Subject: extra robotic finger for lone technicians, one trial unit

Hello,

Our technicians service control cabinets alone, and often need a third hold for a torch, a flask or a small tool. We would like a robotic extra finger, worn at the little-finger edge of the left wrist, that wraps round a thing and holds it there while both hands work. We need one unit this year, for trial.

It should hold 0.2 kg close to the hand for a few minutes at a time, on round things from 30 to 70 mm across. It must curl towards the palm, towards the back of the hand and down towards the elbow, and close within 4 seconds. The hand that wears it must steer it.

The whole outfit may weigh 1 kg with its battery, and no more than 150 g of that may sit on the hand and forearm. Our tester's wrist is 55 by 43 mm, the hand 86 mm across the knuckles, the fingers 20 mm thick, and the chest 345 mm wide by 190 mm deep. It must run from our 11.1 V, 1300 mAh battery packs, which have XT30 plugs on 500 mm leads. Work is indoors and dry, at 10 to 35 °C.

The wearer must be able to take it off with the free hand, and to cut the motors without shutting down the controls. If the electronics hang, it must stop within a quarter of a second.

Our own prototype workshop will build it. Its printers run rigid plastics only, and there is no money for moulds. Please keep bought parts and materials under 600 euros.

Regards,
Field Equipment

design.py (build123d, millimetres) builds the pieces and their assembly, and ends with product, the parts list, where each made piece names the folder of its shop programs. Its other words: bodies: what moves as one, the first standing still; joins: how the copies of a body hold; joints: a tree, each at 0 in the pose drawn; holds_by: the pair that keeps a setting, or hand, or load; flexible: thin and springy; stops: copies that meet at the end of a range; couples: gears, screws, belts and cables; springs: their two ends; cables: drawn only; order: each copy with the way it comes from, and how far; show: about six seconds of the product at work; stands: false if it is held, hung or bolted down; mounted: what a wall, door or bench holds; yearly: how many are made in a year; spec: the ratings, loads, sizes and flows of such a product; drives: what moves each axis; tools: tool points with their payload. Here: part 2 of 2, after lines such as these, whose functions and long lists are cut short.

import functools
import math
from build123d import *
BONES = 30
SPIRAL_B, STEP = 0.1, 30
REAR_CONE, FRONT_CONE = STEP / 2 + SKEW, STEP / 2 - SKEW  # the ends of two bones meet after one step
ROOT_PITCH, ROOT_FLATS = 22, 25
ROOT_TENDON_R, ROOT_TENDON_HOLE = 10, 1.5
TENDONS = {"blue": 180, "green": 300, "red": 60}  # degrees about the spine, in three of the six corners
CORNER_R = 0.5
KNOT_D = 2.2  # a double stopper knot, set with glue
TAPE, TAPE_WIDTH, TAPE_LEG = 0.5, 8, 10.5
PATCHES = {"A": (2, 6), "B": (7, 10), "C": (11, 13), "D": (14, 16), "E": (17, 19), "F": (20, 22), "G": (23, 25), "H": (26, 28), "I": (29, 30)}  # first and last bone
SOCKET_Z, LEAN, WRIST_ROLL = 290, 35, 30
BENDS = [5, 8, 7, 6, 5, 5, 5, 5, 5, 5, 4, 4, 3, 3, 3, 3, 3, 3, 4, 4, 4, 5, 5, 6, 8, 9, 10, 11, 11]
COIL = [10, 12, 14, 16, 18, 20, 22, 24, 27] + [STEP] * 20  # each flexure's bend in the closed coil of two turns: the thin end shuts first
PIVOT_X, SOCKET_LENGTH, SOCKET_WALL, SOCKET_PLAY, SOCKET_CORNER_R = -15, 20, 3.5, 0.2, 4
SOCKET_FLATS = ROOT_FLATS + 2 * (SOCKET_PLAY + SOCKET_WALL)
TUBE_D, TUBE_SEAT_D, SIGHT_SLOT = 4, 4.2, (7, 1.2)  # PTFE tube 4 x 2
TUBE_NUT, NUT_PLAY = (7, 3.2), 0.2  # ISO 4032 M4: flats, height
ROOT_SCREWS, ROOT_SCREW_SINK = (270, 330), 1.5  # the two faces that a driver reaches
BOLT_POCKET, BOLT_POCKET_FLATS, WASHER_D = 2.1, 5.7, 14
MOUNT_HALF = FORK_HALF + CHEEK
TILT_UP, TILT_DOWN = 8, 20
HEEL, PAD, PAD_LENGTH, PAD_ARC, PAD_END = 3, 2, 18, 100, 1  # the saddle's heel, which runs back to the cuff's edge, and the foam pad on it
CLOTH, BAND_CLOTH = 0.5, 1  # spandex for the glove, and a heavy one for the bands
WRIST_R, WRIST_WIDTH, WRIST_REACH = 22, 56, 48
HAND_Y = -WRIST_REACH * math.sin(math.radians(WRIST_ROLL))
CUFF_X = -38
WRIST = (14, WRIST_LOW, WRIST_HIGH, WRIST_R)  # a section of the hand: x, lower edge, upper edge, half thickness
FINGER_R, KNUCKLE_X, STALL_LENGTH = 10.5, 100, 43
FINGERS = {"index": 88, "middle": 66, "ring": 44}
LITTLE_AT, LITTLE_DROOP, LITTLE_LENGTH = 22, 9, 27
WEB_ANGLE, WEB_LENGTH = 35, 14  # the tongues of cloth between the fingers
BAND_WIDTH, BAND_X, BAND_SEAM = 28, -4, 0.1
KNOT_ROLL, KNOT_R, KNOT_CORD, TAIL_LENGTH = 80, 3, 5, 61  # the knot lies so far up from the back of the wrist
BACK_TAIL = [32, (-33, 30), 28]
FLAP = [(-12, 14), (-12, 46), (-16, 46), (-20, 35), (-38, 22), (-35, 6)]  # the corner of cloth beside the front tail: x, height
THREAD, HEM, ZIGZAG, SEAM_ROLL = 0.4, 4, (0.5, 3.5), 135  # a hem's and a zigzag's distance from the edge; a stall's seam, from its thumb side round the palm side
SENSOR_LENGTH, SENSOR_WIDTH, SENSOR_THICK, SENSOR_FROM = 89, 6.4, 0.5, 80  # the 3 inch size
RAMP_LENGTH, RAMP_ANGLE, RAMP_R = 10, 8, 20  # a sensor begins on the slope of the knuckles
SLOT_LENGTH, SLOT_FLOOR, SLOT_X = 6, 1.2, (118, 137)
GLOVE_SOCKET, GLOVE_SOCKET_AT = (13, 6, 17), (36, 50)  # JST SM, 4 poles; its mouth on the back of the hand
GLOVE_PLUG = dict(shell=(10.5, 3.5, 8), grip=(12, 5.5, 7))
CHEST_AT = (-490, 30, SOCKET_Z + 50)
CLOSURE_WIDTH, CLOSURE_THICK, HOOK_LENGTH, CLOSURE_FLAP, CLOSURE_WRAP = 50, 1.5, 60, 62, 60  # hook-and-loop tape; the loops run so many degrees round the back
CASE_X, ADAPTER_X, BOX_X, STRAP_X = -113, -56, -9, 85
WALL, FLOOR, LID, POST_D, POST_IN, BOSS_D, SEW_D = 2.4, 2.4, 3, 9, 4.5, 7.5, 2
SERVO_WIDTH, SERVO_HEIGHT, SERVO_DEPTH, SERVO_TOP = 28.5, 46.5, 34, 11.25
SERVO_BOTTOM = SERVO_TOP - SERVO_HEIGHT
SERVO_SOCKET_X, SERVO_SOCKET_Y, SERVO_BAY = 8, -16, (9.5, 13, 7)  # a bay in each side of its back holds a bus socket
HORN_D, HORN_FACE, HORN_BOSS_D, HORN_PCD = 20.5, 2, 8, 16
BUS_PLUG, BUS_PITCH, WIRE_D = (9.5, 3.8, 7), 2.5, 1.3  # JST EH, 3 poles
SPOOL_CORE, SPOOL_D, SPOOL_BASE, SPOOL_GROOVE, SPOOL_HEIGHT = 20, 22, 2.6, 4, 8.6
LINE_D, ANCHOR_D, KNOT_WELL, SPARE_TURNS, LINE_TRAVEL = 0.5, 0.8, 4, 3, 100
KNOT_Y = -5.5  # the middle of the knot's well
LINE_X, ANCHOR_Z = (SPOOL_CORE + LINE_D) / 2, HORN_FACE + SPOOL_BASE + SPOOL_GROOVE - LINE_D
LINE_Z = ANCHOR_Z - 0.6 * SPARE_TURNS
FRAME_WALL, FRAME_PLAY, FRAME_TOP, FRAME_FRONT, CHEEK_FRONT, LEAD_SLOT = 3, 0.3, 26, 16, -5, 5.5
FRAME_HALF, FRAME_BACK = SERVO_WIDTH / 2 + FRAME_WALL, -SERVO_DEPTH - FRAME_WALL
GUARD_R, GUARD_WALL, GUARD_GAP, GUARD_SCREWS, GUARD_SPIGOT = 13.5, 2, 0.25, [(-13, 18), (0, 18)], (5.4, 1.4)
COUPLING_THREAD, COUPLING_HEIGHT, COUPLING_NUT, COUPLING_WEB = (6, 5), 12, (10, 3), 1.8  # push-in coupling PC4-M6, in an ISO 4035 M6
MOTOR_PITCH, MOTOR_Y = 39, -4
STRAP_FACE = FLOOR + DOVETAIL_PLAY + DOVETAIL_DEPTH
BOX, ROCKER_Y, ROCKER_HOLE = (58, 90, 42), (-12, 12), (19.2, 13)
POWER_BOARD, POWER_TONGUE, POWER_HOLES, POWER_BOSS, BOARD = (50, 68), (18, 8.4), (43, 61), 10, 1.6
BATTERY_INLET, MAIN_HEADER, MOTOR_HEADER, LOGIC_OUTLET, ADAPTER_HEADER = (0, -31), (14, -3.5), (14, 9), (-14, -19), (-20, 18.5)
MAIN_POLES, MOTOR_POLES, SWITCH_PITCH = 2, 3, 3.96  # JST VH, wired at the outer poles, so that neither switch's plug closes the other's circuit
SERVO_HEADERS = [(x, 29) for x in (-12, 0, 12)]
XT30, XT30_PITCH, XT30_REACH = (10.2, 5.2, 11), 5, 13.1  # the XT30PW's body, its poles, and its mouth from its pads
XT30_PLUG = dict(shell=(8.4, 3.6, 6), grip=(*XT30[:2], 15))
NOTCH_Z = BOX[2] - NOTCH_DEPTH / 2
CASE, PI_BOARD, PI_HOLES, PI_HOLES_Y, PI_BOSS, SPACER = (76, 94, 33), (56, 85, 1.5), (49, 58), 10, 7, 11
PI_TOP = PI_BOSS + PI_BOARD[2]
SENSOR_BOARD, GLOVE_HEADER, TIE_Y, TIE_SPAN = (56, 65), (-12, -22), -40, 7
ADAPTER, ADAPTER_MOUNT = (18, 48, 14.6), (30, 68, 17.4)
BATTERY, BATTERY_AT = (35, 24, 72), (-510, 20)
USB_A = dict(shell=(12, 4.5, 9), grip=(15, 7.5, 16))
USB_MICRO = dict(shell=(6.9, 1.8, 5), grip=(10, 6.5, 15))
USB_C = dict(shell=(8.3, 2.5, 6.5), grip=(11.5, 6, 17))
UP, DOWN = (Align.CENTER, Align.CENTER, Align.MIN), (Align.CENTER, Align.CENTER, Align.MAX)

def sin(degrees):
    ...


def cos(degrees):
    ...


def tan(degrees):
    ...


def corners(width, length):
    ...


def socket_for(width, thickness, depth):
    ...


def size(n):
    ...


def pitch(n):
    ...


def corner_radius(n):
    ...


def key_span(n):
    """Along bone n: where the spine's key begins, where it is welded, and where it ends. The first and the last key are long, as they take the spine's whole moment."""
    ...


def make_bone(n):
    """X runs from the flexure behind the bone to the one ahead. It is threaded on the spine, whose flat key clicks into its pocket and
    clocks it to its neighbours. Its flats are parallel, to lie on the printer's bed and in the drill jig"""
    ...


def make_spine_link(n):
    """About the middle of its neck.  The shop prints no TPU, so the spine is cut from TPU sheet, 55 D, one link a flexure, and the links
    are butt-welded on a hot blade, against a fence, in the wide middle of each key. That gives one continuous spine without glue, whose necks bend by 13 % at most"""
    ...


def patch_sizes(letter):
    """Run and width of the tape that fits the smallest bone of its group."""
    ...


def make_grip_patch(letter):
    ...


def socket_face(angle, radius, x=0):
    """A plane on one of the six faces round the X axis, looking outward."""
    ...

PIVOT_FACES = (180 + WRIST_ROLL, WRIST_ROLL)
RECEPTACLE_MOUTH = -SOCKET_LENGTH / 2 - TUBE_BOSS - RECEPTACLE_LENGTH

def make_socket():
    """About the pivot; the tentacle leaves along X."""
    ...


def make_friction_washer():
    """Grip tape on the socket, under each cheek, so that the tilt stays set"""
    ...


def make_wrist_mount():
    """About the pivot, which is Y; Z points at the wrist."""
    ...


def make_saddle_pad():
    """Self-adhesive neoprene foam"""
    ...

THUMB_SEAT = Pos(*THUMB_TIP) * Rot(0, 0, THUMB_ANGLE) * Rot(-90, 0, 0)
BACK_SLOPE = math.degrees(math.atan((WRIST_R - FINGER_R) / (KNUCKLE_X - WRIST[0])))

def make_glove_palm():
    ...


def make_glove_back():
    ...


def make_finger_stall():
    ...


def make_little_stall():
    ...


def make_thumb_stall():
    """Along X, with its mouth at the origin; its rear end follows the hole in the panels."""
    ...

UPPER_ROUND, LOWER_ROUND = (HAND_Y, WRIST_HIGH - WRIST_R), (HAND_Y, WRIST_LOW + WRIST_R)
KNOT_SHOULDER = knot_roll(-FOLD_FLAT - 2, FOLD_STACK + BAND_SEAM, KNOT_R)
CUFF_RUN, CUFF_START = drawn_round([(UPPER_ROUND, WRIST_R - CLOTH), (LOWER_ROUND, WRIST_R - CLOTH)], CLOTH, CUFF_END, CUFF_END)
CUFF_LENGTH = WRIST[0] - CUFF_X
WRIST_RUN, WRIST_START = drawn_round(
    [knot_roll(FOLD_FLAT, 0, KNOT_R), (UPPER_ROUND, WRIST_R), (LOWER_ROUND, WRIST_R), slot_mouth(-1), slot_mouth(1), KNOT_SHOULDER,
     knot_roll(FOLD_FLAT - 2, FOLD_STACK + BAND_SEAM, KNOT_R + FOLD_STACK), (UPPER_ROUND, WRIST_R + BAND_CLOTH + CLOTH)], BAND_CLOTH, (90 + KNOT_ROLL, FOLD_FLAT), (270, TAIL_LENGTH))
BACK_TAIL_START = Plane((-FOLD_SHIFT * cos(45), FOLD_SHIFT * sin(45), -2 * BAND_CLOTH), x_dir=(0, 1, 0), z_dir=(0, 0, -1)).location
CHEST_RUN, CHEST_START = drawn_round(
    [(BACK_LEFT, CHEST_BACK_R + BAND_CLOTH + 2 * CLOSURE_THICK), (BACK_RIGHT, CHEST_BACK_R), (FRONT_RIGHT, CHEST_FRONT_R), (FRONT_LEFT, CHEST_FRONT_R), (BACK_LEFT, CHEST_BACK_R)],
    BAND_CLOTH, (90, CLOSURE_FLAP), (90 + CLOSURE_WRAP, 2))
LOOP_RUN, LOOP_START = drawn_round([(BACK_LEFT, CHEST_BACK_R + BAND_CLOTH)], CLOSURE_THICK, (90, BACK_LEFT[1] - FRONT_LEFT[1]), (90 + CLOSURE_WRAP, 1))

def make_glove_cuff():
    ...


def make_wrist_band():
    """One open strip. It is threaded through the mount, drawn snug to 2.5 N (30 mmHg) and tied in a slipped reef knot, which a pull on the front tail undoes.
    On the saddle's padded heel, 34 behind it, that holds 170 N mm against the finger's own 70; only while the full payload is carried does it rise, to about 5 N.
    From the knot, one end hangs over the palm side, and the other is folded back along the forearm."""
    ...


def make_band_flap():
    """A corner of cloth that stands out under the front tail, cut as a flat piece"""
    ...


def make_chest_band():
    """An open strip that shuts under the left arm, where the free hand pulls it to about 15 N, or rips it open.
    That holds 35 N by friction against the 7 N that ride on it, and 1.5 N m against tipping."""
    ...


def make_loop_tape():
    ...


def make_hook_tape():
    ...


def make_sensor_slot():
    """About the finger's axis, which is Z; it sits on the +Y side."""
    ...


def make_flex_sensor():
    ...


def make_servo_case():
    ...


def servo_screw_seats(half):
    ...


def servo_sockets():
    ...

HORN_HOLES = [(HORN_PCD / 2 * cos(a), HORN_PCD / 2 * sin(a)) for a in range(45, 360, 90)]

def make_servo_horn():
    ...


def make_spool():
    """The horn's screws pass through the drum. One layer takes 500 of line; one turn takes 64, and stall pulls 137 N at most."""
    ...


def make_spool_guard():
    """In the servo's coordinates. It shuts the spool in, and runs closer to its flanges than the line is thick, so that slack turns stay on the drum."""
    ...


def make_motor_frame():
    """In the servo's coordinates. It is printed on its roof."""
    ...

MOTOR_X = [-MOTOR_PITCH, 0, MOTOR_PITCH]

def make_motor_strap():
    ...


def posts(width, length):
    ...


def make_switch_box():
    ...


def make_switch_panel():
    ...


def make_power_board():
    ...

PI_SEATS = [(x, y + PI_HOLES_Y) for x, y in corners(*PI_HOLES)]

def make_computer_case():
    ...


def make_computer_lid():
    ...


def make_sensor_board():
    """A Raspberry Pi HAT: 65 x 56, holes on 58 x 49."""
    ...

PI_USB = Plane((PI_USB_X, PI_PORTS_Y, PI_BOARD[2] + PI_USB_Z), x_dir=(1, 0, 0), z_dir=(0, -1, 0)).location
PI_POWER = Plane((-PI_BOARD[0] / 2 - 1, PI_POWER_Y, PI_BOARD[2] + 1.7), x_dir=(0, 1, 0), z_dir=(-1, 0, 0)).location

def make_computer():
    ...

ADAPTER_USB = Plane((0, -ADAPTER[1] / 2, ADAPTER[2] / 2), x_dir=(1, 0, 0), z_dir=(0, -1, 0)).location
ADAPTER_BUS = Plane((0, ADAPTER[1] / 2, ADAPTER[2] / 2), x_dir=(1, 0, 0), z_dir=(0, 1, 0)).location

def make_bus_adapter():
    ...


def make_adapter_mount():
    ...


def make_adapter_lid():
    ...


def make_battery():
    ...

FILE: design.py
def make_rocker():
    with BuildPart() as rocker:
        Box(21, 15, 2, align=UP)
        Box(19, 12.7, 11, align=DOWN)
        with GridLocations(7, 0, 2, 1):
            Box(0.8, 4.8, 17, align=DOWN)
        with BuildSketch(Plane.XZ):
            Polygon((-8.3, 2), (8.3, 2), (8.3, 5), (-8.3, 3), align=None)
            Polygon((-9.5, -LID - 3), (9.5, -LID - 3), (10, -LID), (-10, -LID), align=None)  # its catches
        extrude(amount=5, both=True)
    return rocker.part


def make_inlet(body, shell):
    """A socket with its mouth at the origin."""
    with BuildPart() as inlet:
        Box(*body, align=DOWN)
        Box(*socket_for(*shell), align=DOWN, mode=Mode.SUBTRACT)
    return inlet.part


def make_tube_coupling():
    with BuildPart() as coupling:
        with BuildSketch():
            RegularPolygon(5, 6, major_radius=False)
        extrude(amount=8)
        Cylinder(3.2, COUPLING_HEIGHT, align=UP)
        with Locations((0, 0, COUPLING_HEIGHT)):  # the collet's release ring
            Cylinder(4.5, 1.5, align=DOWN)
        Cylinder(COUPLING_THREAD[0] / 2, COUPLING_THREAD[1], align=DOWN)
        Cylinder(TUBE_D / 2 + 0.05, COUPLING_HEIGHT, align=UP, mode=Mode.SUBTRACT)
        Cylinder(1, COUPLING_THREAD[1], align=DOWN, mode=Mode.SUBTRACT)
    return coupling.part


def make_plug(shell, grip):
    with BuildPart() as plug:
        Box(*grip, align=UP)
        fillet(plug.edges().filter_by(Axis.Z), 2)
        Box(*shell, align=DOWN)
    return plug.part


def make_bus_plug():
    with BuildPart() as plug:
        with Locations((0, 0, -5)):
            Box(*BUS_PLUG, align=UP)
    return plug.part


def make_screw(d, length, head_d, head_h, key=None, point=0):
    """A round head with a hexagon socket for that key, or else a cross recess."""
    with BuildPart() as screw:
        Cylinder(head_d / 2, head_h, align=UP)
        fillet(screw.edges().sort_by(Axis.Z)[-1], 0.2 if head_h >= d else 0.6 * head_h)
        Cylinder(d / 2, length - point, align=DOWN)
        if point:
            with Locations((0, 0, point - length)):
                Cone(0.3, d / 2, point, align=DOWN)
        with BuildSketch(Plane.XY.offset(head_h)):
            if key:
                RegularPolygon(key / 2, 6, major_radius=False)
            else:
                Rectangle(0.9 * d, 0.2 * d)
                Rectangle(0.2 * d, 0.9 * d)
        extrude(amount=-0.55 * head_h, mode=Mode.SUBTRACT)
    return screw.part


def make_hexagon(flats, height, bore=None, stud=None):
    """A bolt, a nut or a spacer. bore, stud: (diameter, length)."""
    with BuildPart() as part:
        with BuildSketch():
            RegularPolygon(flats / 2, 6, major_radius=False)
        extrude(amount=height)
        if stud:
            Cylinder(stud[0] / 2, stud[1], align=DOWN)
        if bore:
            with Locations((0, 0, height)):
                Cylinder(bore[0] / 2, bore[1], align=DOWN, mode=Mode.SUBTRACT)
    return part.part


def make_lock_nut():
    with BuildPart() as nut:
        with BuildSketch():
            RegularPolygon(5.5 / 2, 6, major_radius=False)
        extrude(amount=2.4)
        with Locations((0, 0, 2.4)):
            Cone(2.6, 2.2, 1.6, align=UP)
        Cylinder(1.5, 4, align=UP, mode=Mode.SUBTRACT)
    return nut.part


def make_insert():
    with BuildPart() as insert:
        Cylinder(1.75, 4, align=DOWN)
        Cylinder(1.25, 4, align=DOWN, mode=Mode.SUBTRACT)
    return insert.part


# ======== Places ========

def sag(bend):
    return Rot(-LEAN, 0, 0) * Rot(0, bend, 0) * Rot(LEAN, 0, 0)


def lay_chain():
    bones = {1: Pos(-ROOT_PITCH, 0, SOCKET_Z)}
    for n, bend in enumerate(BENDS, 1):
        bones[n + 1] = bones[n] * Pos(pitch(n), 0, 0) * sag(bend)
    return bones


BONE = lay_chain()
FLEXURE = {n: BONE[n + 1] for n in range(1, BONES)}


def link_place(n):
    rear, front = (BONE[n] * Pos(key_span(n)[2], 0, 0)).position, (BONE[n + 1] * Pos(key_span(n + 1)[0], 0, 0)).position
    return Location((rear + front) / 2, (BONE[n] * sag(BENDS[n - 1] / 2)).orientation)


def patch_places(letter):
    """Folded over the blue corner, in the middle of each bone's rim."""
    first, last = PATCHES[letter]
    leg = patch_sizes(letter)[0][0] + CORNER_R * tan(30)
    return [BONE[n] * Pos((pitch(n) + corner_radius(n) * (tan(REAR_CONE) - tan(FRONT_CONE))) / 2, -corner_radius(n), 0)
            * Plane((0, 0, 0), x_dir=(0, -sin(30), -cos(30)), z_dir=(0, cos(30), -sin(30))).location * Pos(-leg, 0, -TAPE) for n in range(first, last + 1)]


PIVOT = Pos(PIVOT_X, 0, SOCKET_Z)
MOUNT = PIVOT * Rot(WRIST_ROLL, 0, 0)
SADDLE_PAD = MOUNT * Pos(CUFF_X - PIVOT_X + PAD_LENGTH / 2, 0, WRIST_REACH) * Rot(0, 0, 90) * Rot(0, PAD_ARC / 2, 0) * Pos(-PAD_END, 0, -WRIST_R - PAD)
BOLTS = [PIVOT * socket_face(a, SOCKET_FLATS / 2 - SOCKET_WALL + BOLT_POCKET).location * Rot(180, 0, 0) for a in PIVOT_FACES]
WASHERS = [PIVOT * socket_face(a, SOCKET_FLATS / 2).location for a in PIVOT_FACES]
NUTS = [PIVOT * socket_face(a, MOUNT_HALF).location for a in PIVOT_FACES]
RETAINERS = [PIVOT * socket_face(a, SOCKET_FLATS / 2 - ROOT_SCREW_SINK).location for a in ROOT_SCREWS]
HAND = Pos(0, HAND_Y, SOCKET_Z)
GLOVE = HAND * Rot(90, 0, 0)
STALLS = [HAND * Pos(KNUCKLE_X, 0, z) for z in FINGERS.values()]
LITTLE = HAND * Pos(KNUCKLE_X, 0, LITTLE_AT) * Rot(0, LITTLE_DROOP, 0)
SLOTS = [HAND * Pos(x, 0, z) * Rot(0, 90, 0) for x in SLOT_X for z in FINGERS.values()]
SENSORS = [HAND * Pos(SENSOR_FROM, FINGER_R + SLOT_FLOOR + SENSOR_THICK, z) * Rot(90, 0, 0)
           * Pos(0, 0, -RAMP_LENGTH * sin(RAMP_ANGLE) - RAMP_R * (1 - cos(RAMP_ANGLE))) * Rot(0, -RAMP_ANGLE, 0) for z in FINGERS.values()]
HAND_BACK = HAND * Pos(WRIST[0], WRIST_R, 0) * Rot(0, 0, -BACK_SLOPE)  # X down the back of the hand, Y out of it
GLOVE_INLET = HAND_BACK * Pos(GLOVE_SOCKET_AT[0] - WRIST[0], GLOVE_SOCKET[1] / 2, GLOVE_SOCKET_AT[1]) * Rot(0, -90, 0)
CUFF = Plane.YZ.offset(CUFF_X + CUFF_LENGTH / 2).location * Pos(0, SOCKET_Z) * CUFF_START
WRIST_BAND = Plane.YZ.offset(BAND_X).location * Pos(0, SOCKET_Z) * WRIST_START
BAND_FLAP = GLOVE * Pos(0, 0, WRIST_R + BAND_CLOTH)
TUBE_NUTS = [Pos(-ROOT_PITCH - TUBE_NUT[1], ROOT_TENDON_R * cos(a), SOCKET_Z + ROOT_TENDON_R * sin(a)) * Plane.YZ.location for a in TENDONS.values()]
CHEST = Pos(CHEST_AT) * Rot(90, 0, 0)
STRAP, SWITCH_BOX, ADAPTER_SEAT, COMPUTER_CASE = (CHEST * Pos(x, 0, 0) for x in (STRAP_X, BOX_X, ADAPTER_X, CASE_X))
SERVOS = [STRAP * Pos(x, MOTOR_Y, STRAP_FACE - FRAME_BACK) for x in MOTOR_X]
POWER, PI, U2D2 = SWITCH_BOX * Pos(0, 0, POWER_BOSS), COMPUTER_CASE * Pos(0, 0, PI_BOSS), ADAPTER_SEAT * Pos(0, 0, FLOOR)
HAT = COMPUTER_CASE * Pos(0, PI_HOLES_Y, PI_TOP + SPACER)
LIDS = [(SWITCH_BOX, *BOX), (COMPUTER_CASE, *CASE), (ADAPTER_SEAT, *ADAPTER_MOUNT)]
COUPLINGS = [servo * Pos(LINE_X, FRAME_TOP, LINE_Z) * Rot(-90, 0, 0) for servo in SERVOS]
POWER_INLET = POWER * Pos(BATTERY_INLET[0], BATTERY_INLET[1] - XT30_REACH, BOARD + XT30[1] / 2) * Rot(90, 0, 0)
BUS_PLUGS = [*[servo * servo_sockets()[1] for servo in SERVOS], U2D2 * ADAPTER_BUS]

if __name__ == "__main__":
    patch = {letter: make_grip_patch(letter) for letter in PATCHES}
    slot, sensor, stall = make_sensor_slot(), make_flex_sensor(), make_finger_stall()
    servo, horn, spool, frame, guard = make_servo_case(), make_servo_horn(), make_spool(), make_motor_frame(), make_spool_guard()
    coupling, coupling_nut = make_tube_coupling(), make_hexagon(*COUPLING_NUT, bore=(COUPLING_THREAD[0], COUPLING_NUT[1]))
    tube_nut = make_hexagon(*TUBE_NUT, bore=(TUBE_D, TUBE_NUT[1]))
    bolt, nut, spacer = make_hexagon(5.5, 2, stud=(3, 10)), make_lock_nut(), make_hexagon(4.5, SPACER, (2.5, 7), (2.5, 5.5))
    tapping_screw = make_screw(2.9, 9.5, 5.5, 2.4, point=2.3)
    button_screw, spool_screw = make_screw(2.5, 6, 4.7, 1.4, key=1.5), make_screw(2, 12, 3.8, 2, key=1.5)
    washer, insert, rocker, bus_plug = make_friction_washer(), make_insert(), make_rocker(), make_bus_plug()
    assembly = Compound(children=[
        MOUNT * make_wrist_mount(),  # Wrist mount-1
        SADDLE_PAD * make_saddle_pad(),  # Saddle pad-1
        PIVOT * make_socket(),  # Socket-1
        *[at * washer for at in WASHERS],  # Friction washer
        *[at * bolt for at in BOLTS],  # Pivot bolt
        *[at * nut for at in NUTS],  # Tilt nut
        *[at * tapping_screw for at in RETAINERS],  # Root screw
        *[at * tube_nut for at in TUBE_NUTS],  # Tube nut
        BONE[1] * make_bone(1),  # Bone 01-1
        BONE[2] * make_bone(2),  # Bone 02-1
        BONE[3] * make_bone(3),  # Bone 03-1
        BONE[4] * make_bone(4),  # Bone 04-1
        BONE[5] * make_bone(5),  # Bone 05-1
        BONE[6] * make_bone(6),  # Bone 06-1
        BONE[7] * make_bone(7),  # Bone 07-1
        BONE[8] * make_bone(8),  # Bone 08-1
        BONE[9] * make_bone(9),  # Bone 09-1
        BONE[10] * make_bone(10),  # Bone 10-1
        BONE[11] * make_bone(11),  # Bone 11-1
        BONE[12] * make_bone(12),  # Bone 12-1
        BONE[13] * make_bone(13),  # Bone 13-1
        BONE[14] * make_bone(14),  # Bone 14-1
        BONE[15] * make_bone(15),  # Bone 15-1
        BONE[16] * make_bone(16),  # Bone 16-1
        BONE[17] * make_bone(17),  # Bone 17-1
        BONE[18] * make_bone(18),  # Bone 18-1
        BONE[19] * make_bone(19),  # Bone 19-1
        BONE[20] * make_bone(20),  # Bone 20-1
        BONE[21] * make_bone(21),  # Bone 21-1
        BONE[22] * make_bone(22),  # Bone 22-1
        BONE[23] * make_bone(23),  # Bone 23-1
        BONE[24] * make_bone(24),  # Bone 24-1
        BONE[25] * make_bone(25),  # Bone 25-1
        BONE[26] * make_bone(26),  # Bone 26-1
        BONE[27] * make_bone(27),  # Bone 27-1
        BONE[28] * make_bone(28),  # Bone 28-1
        BONE[29] * make_bone(29),  # Bone 29-1
        BONE[30] * make_bone(30),  # Bone 30-1
        link_place(1) * make_spine_link(1),  # Spine link 01-1
        link_place(2) * make_spine_link(2),  # Spine link 02-1
        link_place(3) * make_spine_link(3),  # Spine link 03-1
        link_place(4) * make_spine_link(4),  # Spine link 04-1
        link_place(5) * make_spine_link(5),  # Spine link 05-1
        link_place(6) * make_spine_link(6),  # Spine link 06-1
        link_place(7) * make_spine_link(7),  # Spine link 07-1
        link_place(8) * make_spine_link(8),  # Spine link 08-1
        link_place(9) * make_spine_link(9),  # Spine link 09-1
        link_place(10) * make_spine_link(10),  # Spine link 10-1
        link_place(11) * make_spine_link(11),  # Spine link 11-1
        link_place(12) * make_spine_link(12),  # Spine link 12-1
        link_place(13) * make_spine_link(13),  # Spine link 13-1
        link_place(14) * make_spine_link(14),  # Spine link 14-1
        link_place(15) * make_spine_link(15),  # Spine link 15-1
        link_place(16) * make_spine_link(16),  # Spine link 16-1
        link_place(17) * make_spine_link(17),  # Spine link 17-1
        link_place(18) * make_spine_link(18),  # Spine link 18-1
        link_place(19) * make_spine_link(19),  # Spine link 19-1
        link_place(20) * make_spine_link(20),  # Spine link 20-1
        link_place(21) * make_spine_link(21),  # Spine link 21-1
        link_place(22) * make_spine_link(22),  # Spine link 22-1
        link_place(23) * make_spine_link(23),  # Spine link 23-1
        link_place(24) * make_spine_link(24),  # Spine link 24-1
        link_place(25) * make_spine_link(25),  # Spine link 25-1
        link_place(26) * make_spine_link(26),  # Spine link 26-1
        link_place(27) * make_spine_link(27),  # Spine link 27-1
        link_place(28) * make_spine_link(28),  # Spine link 28-1
        link_place(29) * make_spine_link(29),  # Spine link 29-1
        *[at * patch["A"] for at in patch_places("A")],  # Grip patch A
        *[at * patch["B"] for at in patch_places("B")],  # Grip patch B
        *[at * patch["C"] for at in patch_places("C")],  # Grip patch C
        *[at * patch["D"] for at in patch_places("D")],  # Grip patch D
        *[at * patch["E"] for at in patch_places("E")],  # Grip patch E
        *[at * patch["F"] for at in patch_places("F")],  # Grip patch F
        *[at * patch["G"] for at in patch_places("G")],  # Grip patch G
        *[at * patch["H"] for at in patch_places("H")],  # Grip patch H
        *[at * patch["I"] for at in patch_places("I")],  # Grip patch I
        GLOVE * make_glove_palm(),  # Glove palm-1
        GLOVE * make_glove_back(),  # Glove back-1
        CUFF * make_glove_cuff(),  # Glove cuff-1
        *[at * stall for at in STALLS],  # Finger stall
        LITTLE * make_little_stall(),  # Little stall-1
        GLOVE * THUMB_SEAT * make_thumb_stall(),  # Thumb stall-1
        *[at * slot for at in SLOTS],  # Sensor slot
        *[at * sensor for at in SENSORS],  # Flex sensor
        GLOVE_INLET * make_inlet(GLOVE_SOCKET, GLOVE_PLUG["shell"]),  # Glove socket-1
        GLOVE_INLET * make_plug(**GLOVE_PLUG),  # Glove plug-1
        WRIST_BAND * make_wrist_band(),  # Wrist band-1
        BAND_FLAP * make_band_flap(),  # Band flap-1
        Pos(CHEST_AT) * CHEST_START * make_chest_band(),  # Chest band-1
        Pos(CHEST_AT) * LOOP_START * make_loop_tape(),  # Loop tape-1
        Pos(CHEST_AT) * CHEST_START * Pos(CLOSURE_FLAP - HOOK_LENGTH, 0, BAND_CLOTH) * make_hook_tape(),  # Hook tape-1
        STRAP * make_motor_strap(),  # Motor strap-1
        *[at * frame for at in SERVOS],  # Motor frame
        *[at * servo for at in SERVOS],  # Servo case
        *[at * horn for at in SERVOS],  # Servo horn
        *[at * Pos(0, 0, HORN_FACE) * spool for at in SERVOS],  # Spool
        *[at * seat * button_screw for at in SERVOS for seat in servo_screw_seats(FRAME_HALF)],  # Servo screw
        *[at * Pos(x, y, HORN_FACE + SPOOL_HEIGHT) * spool_screw for at in SERVOS for x, y in HORN_HOLES],  # Spool screw
        *[at * guard for at in SERVOS],  # Spool guard
        *[at * Pos(x, y, FRAME_FRONT + GUARD_WALL) * tapping_screw for at in SERVOS for x, y in GUARD_SCREWS],  # Guard screw
        *[at * coupling for at in COUPLINGS],  # Tube coupling
        *[at * Pos(0, 0, -COUPLING_WEB - COUPLING_NUT[1]) * Rot(0, 0, 30) * coupling_nut for at in COUPLINGS],  # Coupling nut
        SWITCH_BOX * make_switch_box(),  # Switch box-1
        POWER * make_power_board(),  # Power board-1
        POWER_INLET * make_inlet(XT30, XT30_PLUG["shell"]),  # Battery inlet-1
        POWER_INLET * make_plug(**XT30_PLUG),  # Battery plug-1
        *[POWER * Pos(x, y, BOARD) * tapping_screw for x, y in corners(*POWER_HOLES)],  # Board screw
        SWITCH_BOX * Pos(0, 0, BOX[2]) * make_switch_panel(),  # Switch panel-1
        SWITCH_BOX * Pos(0, ROCKER_Y[0], BOX[2] + LID) * rocker,  # Main switch-1
        SWITCH_BOX * Pos(0, ROCKER_Y[1], BOX[2] + LID) * rocker,  # Motor stop switch-1
        COMPUTER_CASE * make_computer_case(),  # Computer case-1
        *[PI * Pos(x, y) * insert for x, y in PI_SEATS],  # Insert
        PI * make_computer(),  # Computer-1
        *[COMPUTER_CASE * Pos(x, y, PI_TOP) * spacer for x, y in PI_SEATS],  # Spacer
        HAT * make_sensor_board(),  # Sensor board-1
        *[HAT * Pos(x, y, BOARD) * button_screw for x, y in corners(*PI_HOLES)],  # Spacer screw
        COMPUTER_CASE * Pos(0, 0, CASE[2]) * make_computer_lid(),  # Computer lid-1
        ADAPTER_SEAT * make_adapter_mount(),  # Adapter mount-1
        U2D2 * make_bus_adapter(),  # Bus adapter-1
        ADAPTER_SEAT * Pos(0, 0, ADAPTER_MOUNT[2]) * make_adapter_lid(),  # Adapter lid-1
        *[at * Pos(x, y, height + LID) * tapping_screw for at, width, length, height in LIDS for x, y in posts(width, length)],  # Lid screw
        *[at * bus_plug for at in BUS_PLUGS],  # Bus plug
        PI * PI_USB * make_plug(**USB_A),  # USB-A plug-1
        PI * PI_POWER * make_plug(**USB_C),  # USB-C plug-1
        U2D2 * ADAPTER_USB * make_plug(**USB_MICRO),  # Micro USB plug-1
        Pos(*BATTERY_AT, 0) * make_battery(),  # Battery-1
    ])


# ======== Product ========

FLEXURES = range(1, BONES)
ORANGE, DARK, WHITE, PURPLE, BAND_PURPLE, CLEAR = "#e8562a plastic", "#45416b plastic", "#e9e9e6 plastic", "#562a80 fabric", "#6a3a9a fabric", "clear"


def spot(place, *point):
    return [round(v, 3) for v in (place * Pos(*point)).position]


def way(place, *direction):
    return [round(v, 5) for v in (place * Pos(*direction)).position - place.position]


def copies(name, count, first=1):
    return [f"{name}-{k}" for k in range(first, first + count)]


def bone(n):
    return f"Bone {n:02d}-1"


def link(n):
    return f"Spine link {n:02d}-1"


def bone_body(n):
    return f"bone {n}" if n > 1 else "socket"


PATCH_ON = {n: f"Grip patch {letter}-{n - first + 1}" for letter, (first, last) in PATCHES.items() for n in range(first, last + 1)}


def made(material, finish, *names, **more):
    return {name: {"folder": name.lower().replace(" ", "_"), "material": material, "finish": finish, **more} for name in names}


def tapped(d, step, start, end, male=False):
    return {"male": male, "d": d, "pitch": step, "from": start, "to": end}


CLOSING = [shut - sag for shut, sag in zip(COIL, BENDS)]
STROKE = round(sum(ROOT_TENDON_R * size(n + 0.5) * CLOSING[n - 1] for n in FLEXURES) / LINE_X)  # degrees of a spool that give each flexure its closing
SPOOL_RANGE = round(math.degrees(LINE_TRAVEL / LINE_X), -1)  # the coil takes 56 (blue), 58 (green) or 78 (red) of line; at 68 N the tube gives 11 more, the line 6, the spine 5


def partner(n):
    return "green" if n % 2 else "red"


def flexure_hinge(n, colour, other, on, moves):
    toward = TENDONS[colour] + (30 if (TENDONS[other] - TENDONS[colour]) % 360 == 120 else -30)
    bent = BENDS[n - 1] * cos(TENDONS[colour] - 270 + LEAN)
    return {"name": f"{colour} {n}", "type": "hinge", "on": on, "moves": moves, "at": spot(FLEXURE[n], 0, 0, 0), "axis": way(FLEXURE[n], 0, -sin(toward), cos(toward)),
            "range": [round((end - bent) / cos(30), 1) for end in (-STEP, STEP)], "flexes": link(n)}


def link_spring(n):
    """From weld to weld."""
    rear, front = ([bone_body(k), spot(BONE[k], key_span(k)[1], 0, 0)] for k in (n, n + 1))
    return {"copy": link(n), "from": rear, "to": front}


def wind(colour, share):
    """One spool winds in, and the other two pay out half as much each."""
    return {name: round(share * STROKE * (1 if name == colour else -0.5), 1) for name in TENDONS}


def run_through(*marks):
    """Points of a cable. A mark is (body, point, direction), or only a point, which the cable passes smoothly."""
    points = [Vector(m[1] if isinstance(m[0], str) else m) for m in marks]
    smooth = lambda k: ((points[k] - points[k - 1]).normalized() + (points[min(k + 1, len(points) - 1)] - points[k]).normalized()).normalized()
    return [list(m) if isinstance(m[0], str) else ["wearer", list(m), [round(v, 3) for v in smooth(k)]] for k, m in enumerate(marks)]

def mark(place, point, direction, body="wearer"):
    return body, spot(place, *point), way(place, *direction)


def cable(d, finish, *marks):
    return {"d": d, "finish": finish, "through": run_through(*marks)}


def by_arm(*points):
    return [(x, y, SOCKET_Z + z) for x, y, z in points]


def on_chest(*points):
    return [spot(CHEST, *p) for p in points]


DRIVE = dict(zip(("red", "green", "blue"), SERVOS))
TUBE_ROUTES = {
    "blue": by_arm((-385, -14, 215), (-372, -4, 280), (-322, 12, 282), (-294, 26, 222), (-266, 30, 164), (-239, 30, 128), (-218, 30, 94), (-180, 22, 38), (-135, 5, 7), (-80, -8, 1)),
    "green": by_arm((-420, -26, 200), (-402, -32, 272), (-350, -36, 268), (-328, -32, 190), (-312, -24, 105), (-280, -10, 38), (-235, 4, -2), (-180, 4, -18), (-140, 4, -20), (-94, 4, -14), (-66, 4, -9)),
    "red": by_arm((-452, -34, 180), (-424, -50, 255), (-360, -56, 258), (-326, -50, 195), (-304, -36, 125), (-276, -8, 52), (-232, 11, 5), (-172, 11, -14), (-135, 11, -14), (-90, 8, -2), (-64, 5, 6))}


MARKED_AT = {"blue": 6, "green": 8, "red": 8}  # the point of each route that carries its marker sleeve


def tube_marks(colour):
    y, z = ROOT_TENDON_R * cos(TENDONS[colour]), ROOT_TENDON_R * sin(TENDONS[colour])
    return [*[mark(DRIVE[colour], (LINE_X, FRAME_TOP + out, LINE_Z), (0, 1, 0)) for out in (0, COUPLING_HEIGHT + 3)], *TUBE_ROUTES[colour],
            *[mark(PIVOT, (x, y, z), (1, 0, 0), "socket") for x in (RECEPTACLE_MOUTH - 3, -ROOT_PITCH - PIVOT_X)]]


def marker_sleeve(colour):
    _, point, direction = run_through(*tube_marks(colour))[2 + MARKED_AT[colour]]
    return cable(TUBE_D + 1.5, f"{colour} rubber", *[("wearer", [round(p + out * v, 3) for p, v in zip(point, direction)], direction) for out in (-3.5, 3.5)])


def hole_mouths(n, colour):
    r = ROOT_TENDON_R * size(n)
    return [(x, r * cos(TENDONS[colour]), r * sin(TENDONS[colour])) for x in (r * tan(REAR_CONE), pitch(n) - r * tan(FRONT_CONE))]


def tendon(colour):
    wrap, spool = 90 + 360 * SPARE_TURNS, f"{colour} spool"  # from the anchor hole to the tangent
    marks = [mark(DRIVE[colour], (0, -r, ANCHOR_Z), (0, -1, 0), spool) for r in (KNOT_WELL / 2 - KNOT_Y, SPOOL_CORE / 2)]
    marks += [mark(DRIVE[colour], (LINE_X * cos(a), LINE_X * sin(a), LINE_Z - (ANCHOR_Z - LINE_Z) * a / wrap), (-sin(a), cos(a), 0), spool) for a in (10 - wrap, *range(45 - wrap, 0, 45))]
    marks += [mark(DRIVE[colour], (LINE_X, 0, LINE_Z), (0, 1, 0)), *tube_marks(colour)]
    for n in range(1, BONES + 1):
        rear, front = hole_mouths(n, colour)
        marks += [mark(BONE[n], rear, (1, 0, 0), f"flexure {n - 1}" if n > 1 and colour == "blue" else bone_body(n)), mark(BONE[n], front, (1, 0, 0), bone_body(n))]
    return cable(LINE_D, "white plastic", *marks)


def knots(colour):
    """At the tip a knot bears on 3 mm2 of the last bone's solid nose, with 23 MPa at the servo's limit; in the spool, on the wall of its well. It holds 200 N."""
    x, y, z = hole_mouths(BONES, colour)[1]
    return [cable(KNOT_D, "white plastic", *[mark(BONE[BONES], (x + out, y, z), (1, 0, 0), bone_body(BONES)) for out in (0.3, 0.3 + KNOT_D)]),
            cable(KNOT_D, "white plastic", *[mark(DRIVE[colour], (0, KNOT_Y + y, ANCHOR_Z), (0, 1, 0), f"{colour} spool") for y in (-1.5, KNOT_D - 1.5)])]


def band_knot(side):
    """One bight of the knot in the wrist band."""
    (y, z), radius = KNOT_SHOULDER
    seat = Pos(BAND_X, y, SOCKET_Z + z) * Rot(8, 0, 0) * Pos(0, radius + BAND_CLOTH + KNOT_CORD / 2, -8)
    bight = [(-2.5, 0, -11), (-3, 0, -6), (-6, 2, 0), (-5, 4, 5), (0, 4.5, 7.5)]
    points = [spot(seat, x, out, side * along) for x, out, along in bight + [(-x, out, along) for x, out, along in bight[-2::-1]]]
    return cable(KNOT_CORD, BAND_PURPLE, ("wearer", points[0], way(seat, 0, 0, side)), *points[1:-1], ("wearer", points[-1], way(seat, 0, 0, -side)))


def stitches(place, *points):
    """A row of thread on cloth that lies in the place's XY plane."""
    along = (Vector(points[-1]) - Vector(points[0])).normalized()
    return cable(THREAD, "#2e1546 fabric", *[mark(place, (*point, THREAD / 2 + 0.05), along) for point in points])


def zigzag(place, start, end):
    """Along a cut end, with the cloth on its left."""
    edge = Vector(end) - Vector(start)
    along = edge.normalized()
    points = [Vector(start) + along * k + Vector(-along.Y, along.X) * ZIGZAG[k % 2] for k in range(1, int(edge.length))]
    return cable(THREAD, "#2e1546 fabric", *[mark(place, (p.X, p.Y, THREAD / 2 + 0.05), along) for p in points])


def hems():
    """The zigzags across the ends of the tails and the flap, the hems of the front tail and the flap, and the seam of each finger's stall."""
    half, (lead, (turn, radius), last) = BAND_WIDTH / 2, BACK_TAIL
    front = GLOVE * Pos(BAND_X, UPPER_ROUND[1] - TAIL_LENGTH, WRIST_R + 2 * BAND_CLOTH + CLOTH)
    back = WRIST_BAND * BACK_TAIL_START * Pos(lead, 0, -radius) * Rot(0, -turn, 0) * Pos(last, 0, radius + BAND_CLOTH)
    flap = BAND_FLAP * Pos(0, 0, CLOTH)
    flap_edge = Vector(FLAP[4]) - Vector(FLAP[3])
    flap_hem = flap * Plane(FLAP[3], x_dir=flap_edge, z_dir=(0, 0, 1)).location
    seams = [(at * Rot(SEAM_ROLL, 0, 0) * Pos(0, 0, FINGER_R), length) for at, length in (*[(at, STALL_LENGTH) for at in STALLS], (LITTLE, LITTLE_LENGTH))]
    return [zigzag(front, (-half, 0), (half, 0)), stitches(front, (half - HEM, HEM), (half - HEM, TAIL_LENGTH)), zigzag(back, (0, -half), (0, half)),
            zigzag(flap, FLAP[4], FLAP[5]), stitches(flap_hem, (HEM, HEM), (flap_edge.length - HEM, HEM)),
            *[stitches(at, (WEB_LENGTH, 0), (length, 0)) for at, length in seams]]


def from_header(header):
    return [mark(POWER, (*header, z), (0, 0, 1)) for z in (BOARD, BOARD + 7)]


def servo_wire(k, core):
    """Ground, supply or data (core -1, 0, 1) of a flat bus lead, from the power board round the motor strap to servo k."""
    (x, y), z = SERVO_HEADERS[2 - k], 20 + 5 * k
    pin, lane, gap = BUS_PITCH * core, WIRE_D * core, BOX_X + BOX[0] / 2 + 3.5
    return cable(WIRE_D, "black rubber", *from_header((x + pin, y)), mark(SWITCH_BOX, (x + lane, BOX[1] / 2, NOTCH_Z), (0, 1, 0)),
                 *on_chest((BOX_X + 22 - 6 * k, 58 + 5 * k - lane, z + 7)), *[mark(CHEST, (gap - lane, along, z), (0, -1, 0)) for along in (44, -38)],
                 mark(CHEST, ((gap + STRAP_X + MOTOR_X[k] + FRAME_HALF) / 2, -54 - 9 * k - lane, z - 2), (1, 0, 0)),
                 *[mark(SERVOS[k], (FRAME_HALF + lane, y, 1.5 - SERVO_DEPTH), (0, 1, 0)) for y in (SERVO_BOTTOM, SERVO_SOCKET_Y + pin - 5 - lane)],
                 mark(SERVOS[k], (SERVO_SOCKET_X + 4, SERVO_SOCKET_Y + pin, 1 - SERVO_DEPTH), (-1, 0, 0)), mark(BUS_PLUGS[k], (pin, 0, 2), (0, 0, -1)))


def switch_wire(rocker_y, header, poles, side):
    """From a rocker's tab, in a loop that lets the panel be laid aside, to its plug on the power board."""
    out, z, pin = math.copysign(1, rocker_y), BOX[2] + LID - 15 + side, side * (poles - 1) * SWITCH_PITCH / 2
    loop = [((3.5 * side, rocker_y - 2.4 * out, z), (-0.95, -0.25 * out, 0)), ((-12, rocker_y - 3.5 * out, z), (-1, 0, 0)), ((-20 - side, rocker_y + 4.5 * out, z), (0, out, 0)),
            ((-12, rocker_y + 12.5 * out, z), (1, 0, 0)), ((4, rocker_y + 12.5 * out, z), (1, 0, 0)), ((header[0] + side, rocker_y + (3 - side) * out, z - 3), (0, -0.8 * out, -0.6))]
    return cable(1.6, "red rubber", *[mark(SWITCH_BOX, *m) for m in loop], mark(POWER, (header[0], header[1] - pin * out, BOARD), (0, 0, -1)))


def lead_tie():
    """A cable tie through the computer's lid, round the glove's lead."""
    half, under, over = TIE_SPAN / 2, CASE[2], CASE[2] + LID
    ring = [(0, under - 1.2, 1, 0), (half, under, 0, 1), (half, over, 0, 1), (0, over + 3.5, -1, 0), (-half, over, 0, -1), (-half, under, 0, -1)]
    return cable(1, "white plastic", *[mark(COMPUTER_CASE, (GLOVE_HEADER[0] + x, TIE_Y, z), (u, 0, w)) for x, z, u, w in ring + ring[:1]])


def sensor_wire(k, side):
    """From a sensor's tail over the back of the hand, where it is sewn down, to the glove's socket."""
    z, pin = list(FINGERS.values())[k] + 1.3 * side, 4 * (1 - k) + side
    return cable(1, "black rubber" if side < 0 else ("white rubber", ORANGE)[k % 2], mark(SENSORS[k], (0, 1.3 * side, -0.2), (-0.92, 0, -0.4)),
                 spot(HAND_BACK, SENSOR_FROM - WRIST[0] - 13, 3.5, (z + GLOVE_SOCKET_AT[1] + pin) / 2), mark(GLOVE_INLET, (pin, 0, -GLOVE_SOCKET[2]), (0, 0, 1)))


def battery_wire(side):
    pole = XT30_PITCH / 2 * side
    x, y = BATTERY_AT[0] + pole, BATTERY_AT[1]
    loop = [(5, 0, 40), (70, -10, 75), (150, -25, 105), (185, -30, 150), (140, -25, 185), (50, -10, 175)]
    return cable(2.4, ("red rubber", "black rubber")[side < 0], ("wearer", (x, y, BATTERY[2]), (0, 0, 1)),
                 *[(x - u, y + v + 1.5 * side, BATTERY[2] + w) for u, v, w in loop], *[mark(POWER_INLET, (pole, 0, XT30_PLUG["grip"][2] + out), (0, 0, -1)) for out in (8, 0)])


def put(names, place=None, direction=(0, 0, 1), travel=40, **more):
    return {"put": [names] if isinstance(names, str) else names, **({"from": way(place, *direction), "travel": travel} if place else {}), **more}


def drive_steps(k):
    at = SERVOS[k]
    return [{"group": f"servo {k + 1}", "steps": [put([f"Servo case-{k + 1}", f"Servo horn-{k + 1}"]), put(f"Bus plug-{k + 1}", BUS_PLUGS[k], travel=15)]},
            {"group": f"drive {k + 1}", "steps": [
                put(f"Motor frame-{k + 1}"), put(f"Coupling nut-{k + 1}", at, travel=15), put(f"Tube coupling-{k + 1}", COUPLINGS[k], travel=10), put(f"@servo {k + 1}", at, (0, -1, 0), 65),
                *[put(copies("Servo screw", 4, 8 * k + first), at, (side, 0, 0), 10) for first, side in ((1, -1), (5, 1))],
                put(f"Spool-{k + 1}", at, travel=20), put(copies("Spool screw", 4, 4 * k + 1), at, travel=20),
                put(f"Spool guard-{k + 1}", at, travel=20), put(copies("Guard screw", 2, 2 * k + 1), at, travel=15)]},
            put(f"@drive {k + 1}", at, (0, 1, 0), 85)]


CLOSURE = "sew-on hook-and-loop tape 50 wide"
SERVO = "Dynamixel XL430-W250-T servo 11.1 V 1.3 A, 258.5:1, 12-bit absolute encoder"
product = {
    "name": "Wearable supernumerary finger",
    "yearly": 1,  # a one-off
    "pieces": {
        **made("PLA", ORANGE, *[bone(n)[:-2] for n in range(1, BONES + 1)], "Wrist mount"),
        **made("rubber", "black rubber", *[link(n)[:-2] for n in FLEXURES]),  # thermoplastic polyurethane, 55 D
        **made("rubber", "black rubber", *[f"Grip patch {letter}" for letter in PATCHES], "Friction washer"),
        **made("foam", "black rubber", "Saddle pad"),
        **made("PLA", DARK, "Socket"),
        **made("PETG", DARK, "Motor strap", "Switch box", "Computer case", "Adapter mount"),
        **made("PETG", ORANGE, "Motor frame", "Spool guard"),
        **made("PETG", WHITE, "Spool"),
        **made("PLA", WHITE, "Sensor slot"),
        **made("fabric", PURPLE, "Glove palm", "Glove back", "Glove cuff", "Finger stall", "Little stall", "Thumb stall", "Chest band"),
        **made("fabric", BAND_PURPLE, "Wrist band", "Band flap"),
        **made("acrylic", CLEAR, "Switch panel", "Computer lid", "Adapter lid"),
        **made("FR4", "green plastic", "Power board", "Sensor board"),
        "Pivot bolt": {"bought": "ISO4017 M3x10", "finish": "blackened steel"},
        "Tilt nut": {"bought": "ISO10511 M3", "finish": "blackened steel"},
        "Root screw": {"bought": "TAPPING 2.9x9.5", "finish": "blackened steel"},
        "Tube nut": {"bought": "ISO4032 M4"},
        "Tube coupling": {"bought": "push-in coupling PC4-M6 for 4 mm tube", "material": "brass", "finish": "brass", "grams": 4,
                          "threads": [tapped(COUPLING_THREAD[0], 1, [0, 0, 0], [0, 0, -COUPLING_THREAD[1]], True)]},
        "Coupling nut": {"bought": "ISO4035 M6"},
        "Guard screw": {"bought": "TAPPING 2.9x9.5"},
        "Lid screw": {"bought": "TAPPING 2.9x9.5"},
        "Board screw": {"bought": "TAPPING 2.9x9.5"},
        "Servo screw": {"bought": "ISO7380 M2.5x6"},
        "Spacer screw": {"bought": "ISO7380 M2.5x6"},
        "Spool screw": {"bought": "ISO4762 M2x12"},
        "Insert": {"bought": "INSERT M2.5x4"},
        "Spacer": {"bought": "hexagon spacer M2.5 x 11, male-female", "material": "brass", "finish": "brass", "grams": 1.4,
                   "threads": [tapped(2.5, 0.45, [0, 0, SPACER], [0, 0, SPACER - 7]), tapped(2.5, 0.45, [0, 0, 0], [0, 0, -5.5], True)]},
        "Servo case": {"bought": SERVO, "finish": "black plastic", "grams": 53,
                       "threads": [tapped(2.5, 0.45, spot(seat, 0, 0, 0), spot(seat, 0, 0, -4)) for seat in servo_screw_seats(SERVO_WIDTH / 2)]},
        "Servo horn": {"bought": SERVO, "finish": "black plastic", "grams": 4, "threads": [tapped(2, 0.4, [x, y, HORN_FACE], [x, y, -HORN_FACE]) for x, y in HORN_HOLES]},
        "Flex sensor": {"bought": "resistive flex sensor 89 x 6.4, 25 to 100 k", "finish": "#4a4038 plastic", "material": "PET", "grams": 0.3, "flexible": True},
        "Glove socket": {"bought": "JST SM socket, 4 poles", "finish": "black plastic", "grams": 1},
        "Glove plug": {"bought": "JST SM plug, 4 poles, on its lead", "finish": "black plastic", "grams": 1},
        "Loop tape": {"bought": CLOSURE, "material": "fabric", "finish": "black fabric", "grams": 3},
        "Hook tape": {"bought": CLOSURE, "material": "fabric", "finish": "black fabric", "grams": 1.2},
        "Battery inlet": {"bought": "XT30PW-M board connector, 15 A", "finish": "yellow plastic", "grams": 1},
        "Battery plug": {"bought": "XT30 plug with a moulded boot, on its lead, 15 A", "finish": "yellow plastic", "grams": 2},
        "Computer": {"bought": "Raspberry Pi 4 B computer 5 V 1.2 A", "finish": "green plastic", "grams": 46},
        "Bus adapter": {"bought": "U2D2 USB to TTL bus adapter", "finish": "black plastic", "grams": 9},
        "Main switch": {"bought": "SWITCH rocker", "finish": "black plastic"},
        "Motor stop switch": {"bought": "SWITCH rocker", "finish": "red plastic"},
        "Bus plug": {"bought": "JST EH plug, 3 poles, 3 A", "finish": "white plastic", "grams": 0.3},
        "USB-A plug": {"bought": "USB-A plug on its lead", "finish": "black plastic", "grams": 4},
        "USB-C plug": {"bought": "USB-C plug on its lead, 3 A", "finish": "black plastic", "grams": 3},
        "Micro USB plug": {"bought": "micro USB plug on its lead", "finish": "black plastic", "grams": 2},
        "Battery": {"bought": "lithium polymer battery 3S 11.1 V 1300 mAh in a hard case, with protection board and thermistor, XT30 lead 500 long", "finish": "#23406e plastic", "grams": 120}},
    "bodies": {
        "wearer": ["Wrist mount-1"],
        "socket": ["Socket-1", bone(1), *copies("Friction washer", 2), *copies("Pivot bolt", 2), *copies("Tilt nut", 2), *copies("Root screw", 2), *copies("Tube nut", 3)],
        **{f"flexure {n}": [link(n)] for n in FLEXURES},
        **{bone_body(n): [bone(n), patch_copy] for n, patch_copy in PATCH_ON.items()},
        **{f"{colour} spool": [f"Servo horn-{k + 1}", f"Spool-{k + 1}", *copies("Spool screw", 4, 4 * k + 1)] for k, colour in enumerate(DRIVE)}},
    "joins": [
        # Each link's two half keys click into the pockets of two bones. Inside each bone it is also welded to the next link, which moves with another flexure
        *[[link(n), bone(k), "snap"] for n in FLEXURES for k in (n, n + 1)],
        *[[patch_copy, bone(n), "glue"] for n, patch_copy in PATCH_ON.items()],
        *[[name, "Socket-1", "glue"] for name in copies("Friction washer", 2)], ["Saddle pad-1", "Wrist mount-1", "glue"],
        *[[name, "Glove palm-1", "sew"] for name in ("Glove back-1", "Glove cuff-1", "Thumb stall-1", "Little stall-1", *copies("Finger stall", 3))],
        *[[name, on, "sew"] for name, on in zip(copies("Sensor slot", 6), copies("Finger stall", 3) * 2)],
        *[[name, "Glove back-1", "sew"] for name in (*copies("Flex sensor", 3), "Glove socket-1")],  # the wires at their tails are sewn down, and the sensors' tips slide
        *[["Wrist band-1", name, "tie"] for name in ("Wrist mount-1", "Glove cuff-1")], ["Band flap-1", "Wrist band-1", "sew"],
        *[[name, "Chest band-1", "sew"] for name in ("Motor strap-1", "Switch box-1", "Adapter mount-1", "Computer case-1", "Loop tape-1", "Hook tape-1")],
        ["Battery inlet-1", "Power board-1", "solder"],
        *[[name, "Motor strap-1", "snap"] for name in copies("Motor frame", 3)],
        *[[name, "Switch panel-1", "snap"] for name in ("Main switch-1", "Motor stop switch-1")],
        *[[name, "Computer case-1", "press"] for name in copies("Insert", 4)],  # knurled, and set in hot
        # Plugs are held by their sockets' springs, and pull out by hand
        *[[name, into, "press"] for name, into in zip(copies("Bus plug", 4), copies("Servo case", 3) + ["Bus adapter-1"])],
        ["USB-A plug-1", "Computer-1", "press"], ["USB-C plug-1", "Computer-1", "press"], ["Micro USB plug-1", "Bus adapter-1", "press"],
        ["Battery plug-1", "Battery inlet-1", "press"], ["Glove plug-1", "Glove socket-1", "press"]],
    "joints": [
        {"name": "tilt", "type": "hinge", "on": "wearer", "moves": "socket", "at": spot(MOUNT, 0, 0, 0), "axis": way(MOUNT, 0, 1, 0),
         "range": [-TILT_UP, TILT_DOWN], "holds_by": ["Friction washer-1", "Wrist mount-1"]},
        *[hinge for n in FLEXURES for hinge in (flexure_hinge(n, "blue", partner(n), bone_body(n), f"flexure {n}"), flexure_hinge(n, partner(n), "blue", f"flexure {n}", bone_body(n + 1)))],
        *[{"name": colour, "type": "hinge", "on": "wearer", "moves": f"{colour} spool", "at": spot(at, 0, 0, 0), "axis": way(at, 0, 0, -1), "range": [-SPOOL_RANGE, SPOOL_RANGE]} for colour, at in DRIVE.items()]],
    "stops": [{"joint": "tilt", "at": end, "between": ["Socket-1", "Wrist mount-1"]} for end in (-TILT_UP, TILT_DOWN)],
    "springs": [link_spring(n) for n in FLEXURES],  # the links are the finger's only springs, and straighten it
    "couples": [{"follows": f"{colour} {n}", "drive": colour, "ratio": round(CLOSING[n - 1] / cos(30) / STROKE, 4), "cable": True}
                for n in FLEXURES for colour in ("blue", partner(n))],
    # Rated is a fifth of the stall torque: 27 N of line. The payload takes 47 N, or 0.48 N m, for the second that it is lifted; the friction of tube and gears helps to hold it.
    # Peak is the PWM limit of 50 % that is stored in each servo: 68 N, a third of what the knots bear. Without it a servo stalls at 137 N, which knots and tip bone still bear.
    # Each servo's bus watchdog is set to 100 ms, so that it stops by itself if the computer hangs or a lead is pulled.
    # Zero: the encoder is absolute over one turn, 64 of line, and each spool's zero is stored when it is strung. A start has only to find the turn, to within 32: blue winds the empty
    # finger shut, bone on bone, until it stalls; green and red are then taken up against it until they stall.
    "drives": [{"joint": colour, "by": [f"Servo case-{k + 1}", f"Servo horn-{k + 1}"], "rated": 0.28, "peak": 0.7, "speed": 170, "brake": False} for k, colour in enumerate(DRIVE)],
    "tools": [{"on": bone(BONES), "at": spot(BONE[BONES], pitch(BONES), 0, 0), "payload_kg": 0.2}],  # an estimate; the load lies in the coil, not at the tip
    # Rails
    #   battery  11.1 V, 5.6 A at most: XT30 lead to the power board, 7.5 A blade fuse, main switch on a 2-pole plug.
    #   motors   11.1 V, 3.9 A at stall, behind the motor stop switch on its 3-pole plug: one 3-core bus lead (1.3 A) to each servo, which holds its own driver and encoder.
    #   logic    5 V, 3 A, from the power board's LM2596: USB-C lead to the computer; its USB lead feeds the bus adapter.
    #   sensors  3.3 V, 1 mA, from the computer's header: 4-core lead with a plug at the glove; each flex sensor has two wires, and a channel of the MCP3008.
    #   data     half-duplex TTL from the bus adapter, joined to the three servo leads on the power board.
    "cables": [
        *[tendon(colour) for colour in DRIVE],
        *[knot for colour in DRIVE for knot in knots(colour)],
        *[cable(TUBE_D, "white plastic", *tube_marks(colour)) for colour in DRIVE],  # PTFE guide tubes, long enough for the arm stretched out
        *[marker_sleeve(colour) for colour in DRIVE],
        band_knot(-1), band_knot(1), *hems(),
        *[servo_wire(k, core) for k in range(len(SERVOS)) for core in (-1, 0, 1)],
        *[switch_wire(*switch, side) for switch in zip(ROCKER_Y, (MAIN_HEADER, MOTOR_HEADER), (MAIN_POLES, MOTOR_POLES)) for side in (-1, 1)],
        battery_wire(-1), battery_wire(1),
        cable(2.4, "black rubber", *from_header(ADAPTER_HEADER), mark(SWITCH_BOX, (-BOX[0] / 2, ADAPTER_HEADER[1], NOTCH_Z), (-0.8, 0, 0.6)),
              mark(CHEST, (ADAPTER_X, 36, 40), (0, 1, 0)), mark(CHEST, (ADAPTER_X, 51, 25), (0, 0, -1)),
              *[mark(BUS_PLUGS[3], (0, 0, out), (0, 0, -1)) for out in (12, 2)]),
        cable(3, "black rubber", *from_header(LOGIC_OUTLET), mark(SWITCH_BOX, (-BOX[0] / 2, LOGIC_OUTLET[1], NOTCH_Z), (-1, 0, 0)),
              *on_chest((ADAPTER_X - 4, -42, 34), (-90, -72, 28), (-153, -66, 22), (-181, -10, 14), (-183, 18, 11)), mark(PI * PI_POWER, (0, 0, USB_C["grip"][2]), (0, 0, -1))),
        cable(3, "black rubber", mark(PI * PI_USB, (0, 0, USB_A["grip"][2]), (0, 0, 1)), *on_chest((-115, -86, 12), (-76, -80, 10)),
              mark(U2D2 * ADAPTER_USB, (0, 0, USB_MICRO["grip"][2]), (0, 0, -1))),
        cable(3, "black rubber", *[mark(HAT, (*GLOVE_HEADER, z), (0, 0, 1)) for z in (BOARD, BOARD + 5)],
              *[mark(COMPUTER_CASE, (GLOVE_HEADER[0], y, CASE[2] + LID + above), (0, -1, 0)) for y, above in ((-25, 3.3), (TIE_Y, 1.5), (TIE_Y - 10, 1.8))],
              *on_chest((-122, -110, 55), (-112, -200, 90), (-60, -275, 115), (30, -305, 120), (115, -270, 100), (150, -190, 70), (180, -112, 42)),  # 420 of slack, more than the tubes have
              *by_arm((-251, 0, -37), (-172, 4, -33), (-110, 12, -27), (-65, 22, -19), (-30, 29, 0), (-7, 22, 32), (12, 10, 45)), mark(GLOVE_INLET, (0, 0, GLOVE_PLUG["grip"][2]), (0, 0, -1))),
        lead_tie(),
        *[sensor_wire(k, side) for k in range(len(FINGERS)) for side in (-1, 1)]],
    "order": [
        put("Glove palm-1"), put("Glove back-1", GLOVE, (0, 0, -1)), put("Glove cuff-1", HAND, (-1, 0, 0)),
        put(copies("Finger stall", 3), HAND, (1, 0, 0)), put("Little stall-1", LITTLE, (1, 0, 0)), put("Thumb stall-1", HAND),
        put(copies("Sensor slot", 6), HAND, (0, 1, 0), 10), put(copies("Flex sensor", 3), in_place="threaded"), put("Glove socket-1", HAND, (0, 1, 0), 10),
        {"group": "tentacle", "steps": [
            put(link(1)), *[put(link(n), BONE[n], (1, 0, 0), 15) for n in FLEXURES[1:]],  # the spine is welded up; the root bone caps it, and the others are threaded on from the tip
            put(bone(1), BONE[1], (-1, 0, 0), 20), *[put(bone(n), along=link(min(n, BONES - 1))) for n in range(2, BONES + 1)],
            *[put(patch_copy, BONE[n], (0, -1, 0), 10) for n, patch_copy in PATCH_ON.items()]]},
        {"group": "wrist unit", "steps": [
            put("Socket-1"), *[put(name, at, travel=5) for name, at in zip(copies("Friction washer", 2), WASHERS)], put("Wrist mount-1", MOUNT), put("Saddle pad-1", MOUNT, travel=15),
            *[put(name, path=[way(at, 0, 0, 13), [25, 0, 0]]) for name, at in zip(copies("Pivot bolt", 2), BOLTS)],
            *[put(name, at, travel=10) for name, at in zip(copies("Tilt nut", 2), NUTS)],
            put(copies("Tube nut", 3), PIVOT, (1, 0, 0), 25), put("@tentacle", PIVOT, (1, 0, 0), 45), *[put(name, at, travel=15) for name, at in zip(copies("Root screw", 2), RETAINERS)]]},
        put("@wrist unit", MOUNT, (0, 0, -1)), put("Wrist band-1", in_place="tied"), put("Band flap-1", HAND, (-1, 0, 0)),
        put("Chest band-1", HAND, travel=110), put(["Loop tape-1", "Hook tape-1"], HAND, travel=80), put(["Motor strap-1", "Switch box-1", "Adapter mount-1", "Computer case-1"], CHEST),
        *[step for k in range(len(SERVOS)) for step in drive_steps(k)],
        {"group": "power board", "steps": [put("Power board-1"), put("Battery inlet-1", CHEST, travel=10)]},
        put("@power board", path=[way(CHEST, 0, 1.8, 0), way(CHEST, 0, 0, 45)]), put(copies("Board screw", 4), CHEST),
        put(copies("Insert", 4), CHEST), put("Computer-1", CHEST), put(copies("Spacer", 4), CHEST), put("Sensor board-1", CHEST), put(copies("Spacer screw", 4), CHEST),
        put("Bus adapter-1", CHEST), put(["Switch panel-1", "Computer lid-1", "Adapter lid-1"], CHEST), put(["Main switch-1", "Motor stop switch-1"], CHEST), put(copies("Lid screw", 12), CHEST),
        *[put(name, at, travel=12) for name, at in (("Bus plug-4", BUS_PLUGS[3]), ("USB-A plug-1", PI * PI_USB), ("USB-C plug-1", PI * PI_POWER),
                                                    ("Micro USB plug-1", U2D2 * ADAPTER_USB), ("Glove plug-1", GLOVE_INLET), ("Battery plug-1", POWER_INLET))],
        put("Battery-1", HAND)],
    # Red curls the finger toward the back of the hand, green toward the elbow, and blue coils it on the palm side to grasp.
    "show": [{"move": wind(colour, share), "seconds": seconds, "steady": True}
             for colour, share, seconds in (("red", 0.45, 1), ("green", 0.45, 1.5), ("blue", 0.92, 2.6), ("blue", 0, 2))],
    "stands": False, "mounted": ["Glove palm-1", "Chest band-1"],  # it is worn, not fixed: a hand and a chest hold these
    "spec": {"grams": 800, "volts": 11.1},
}
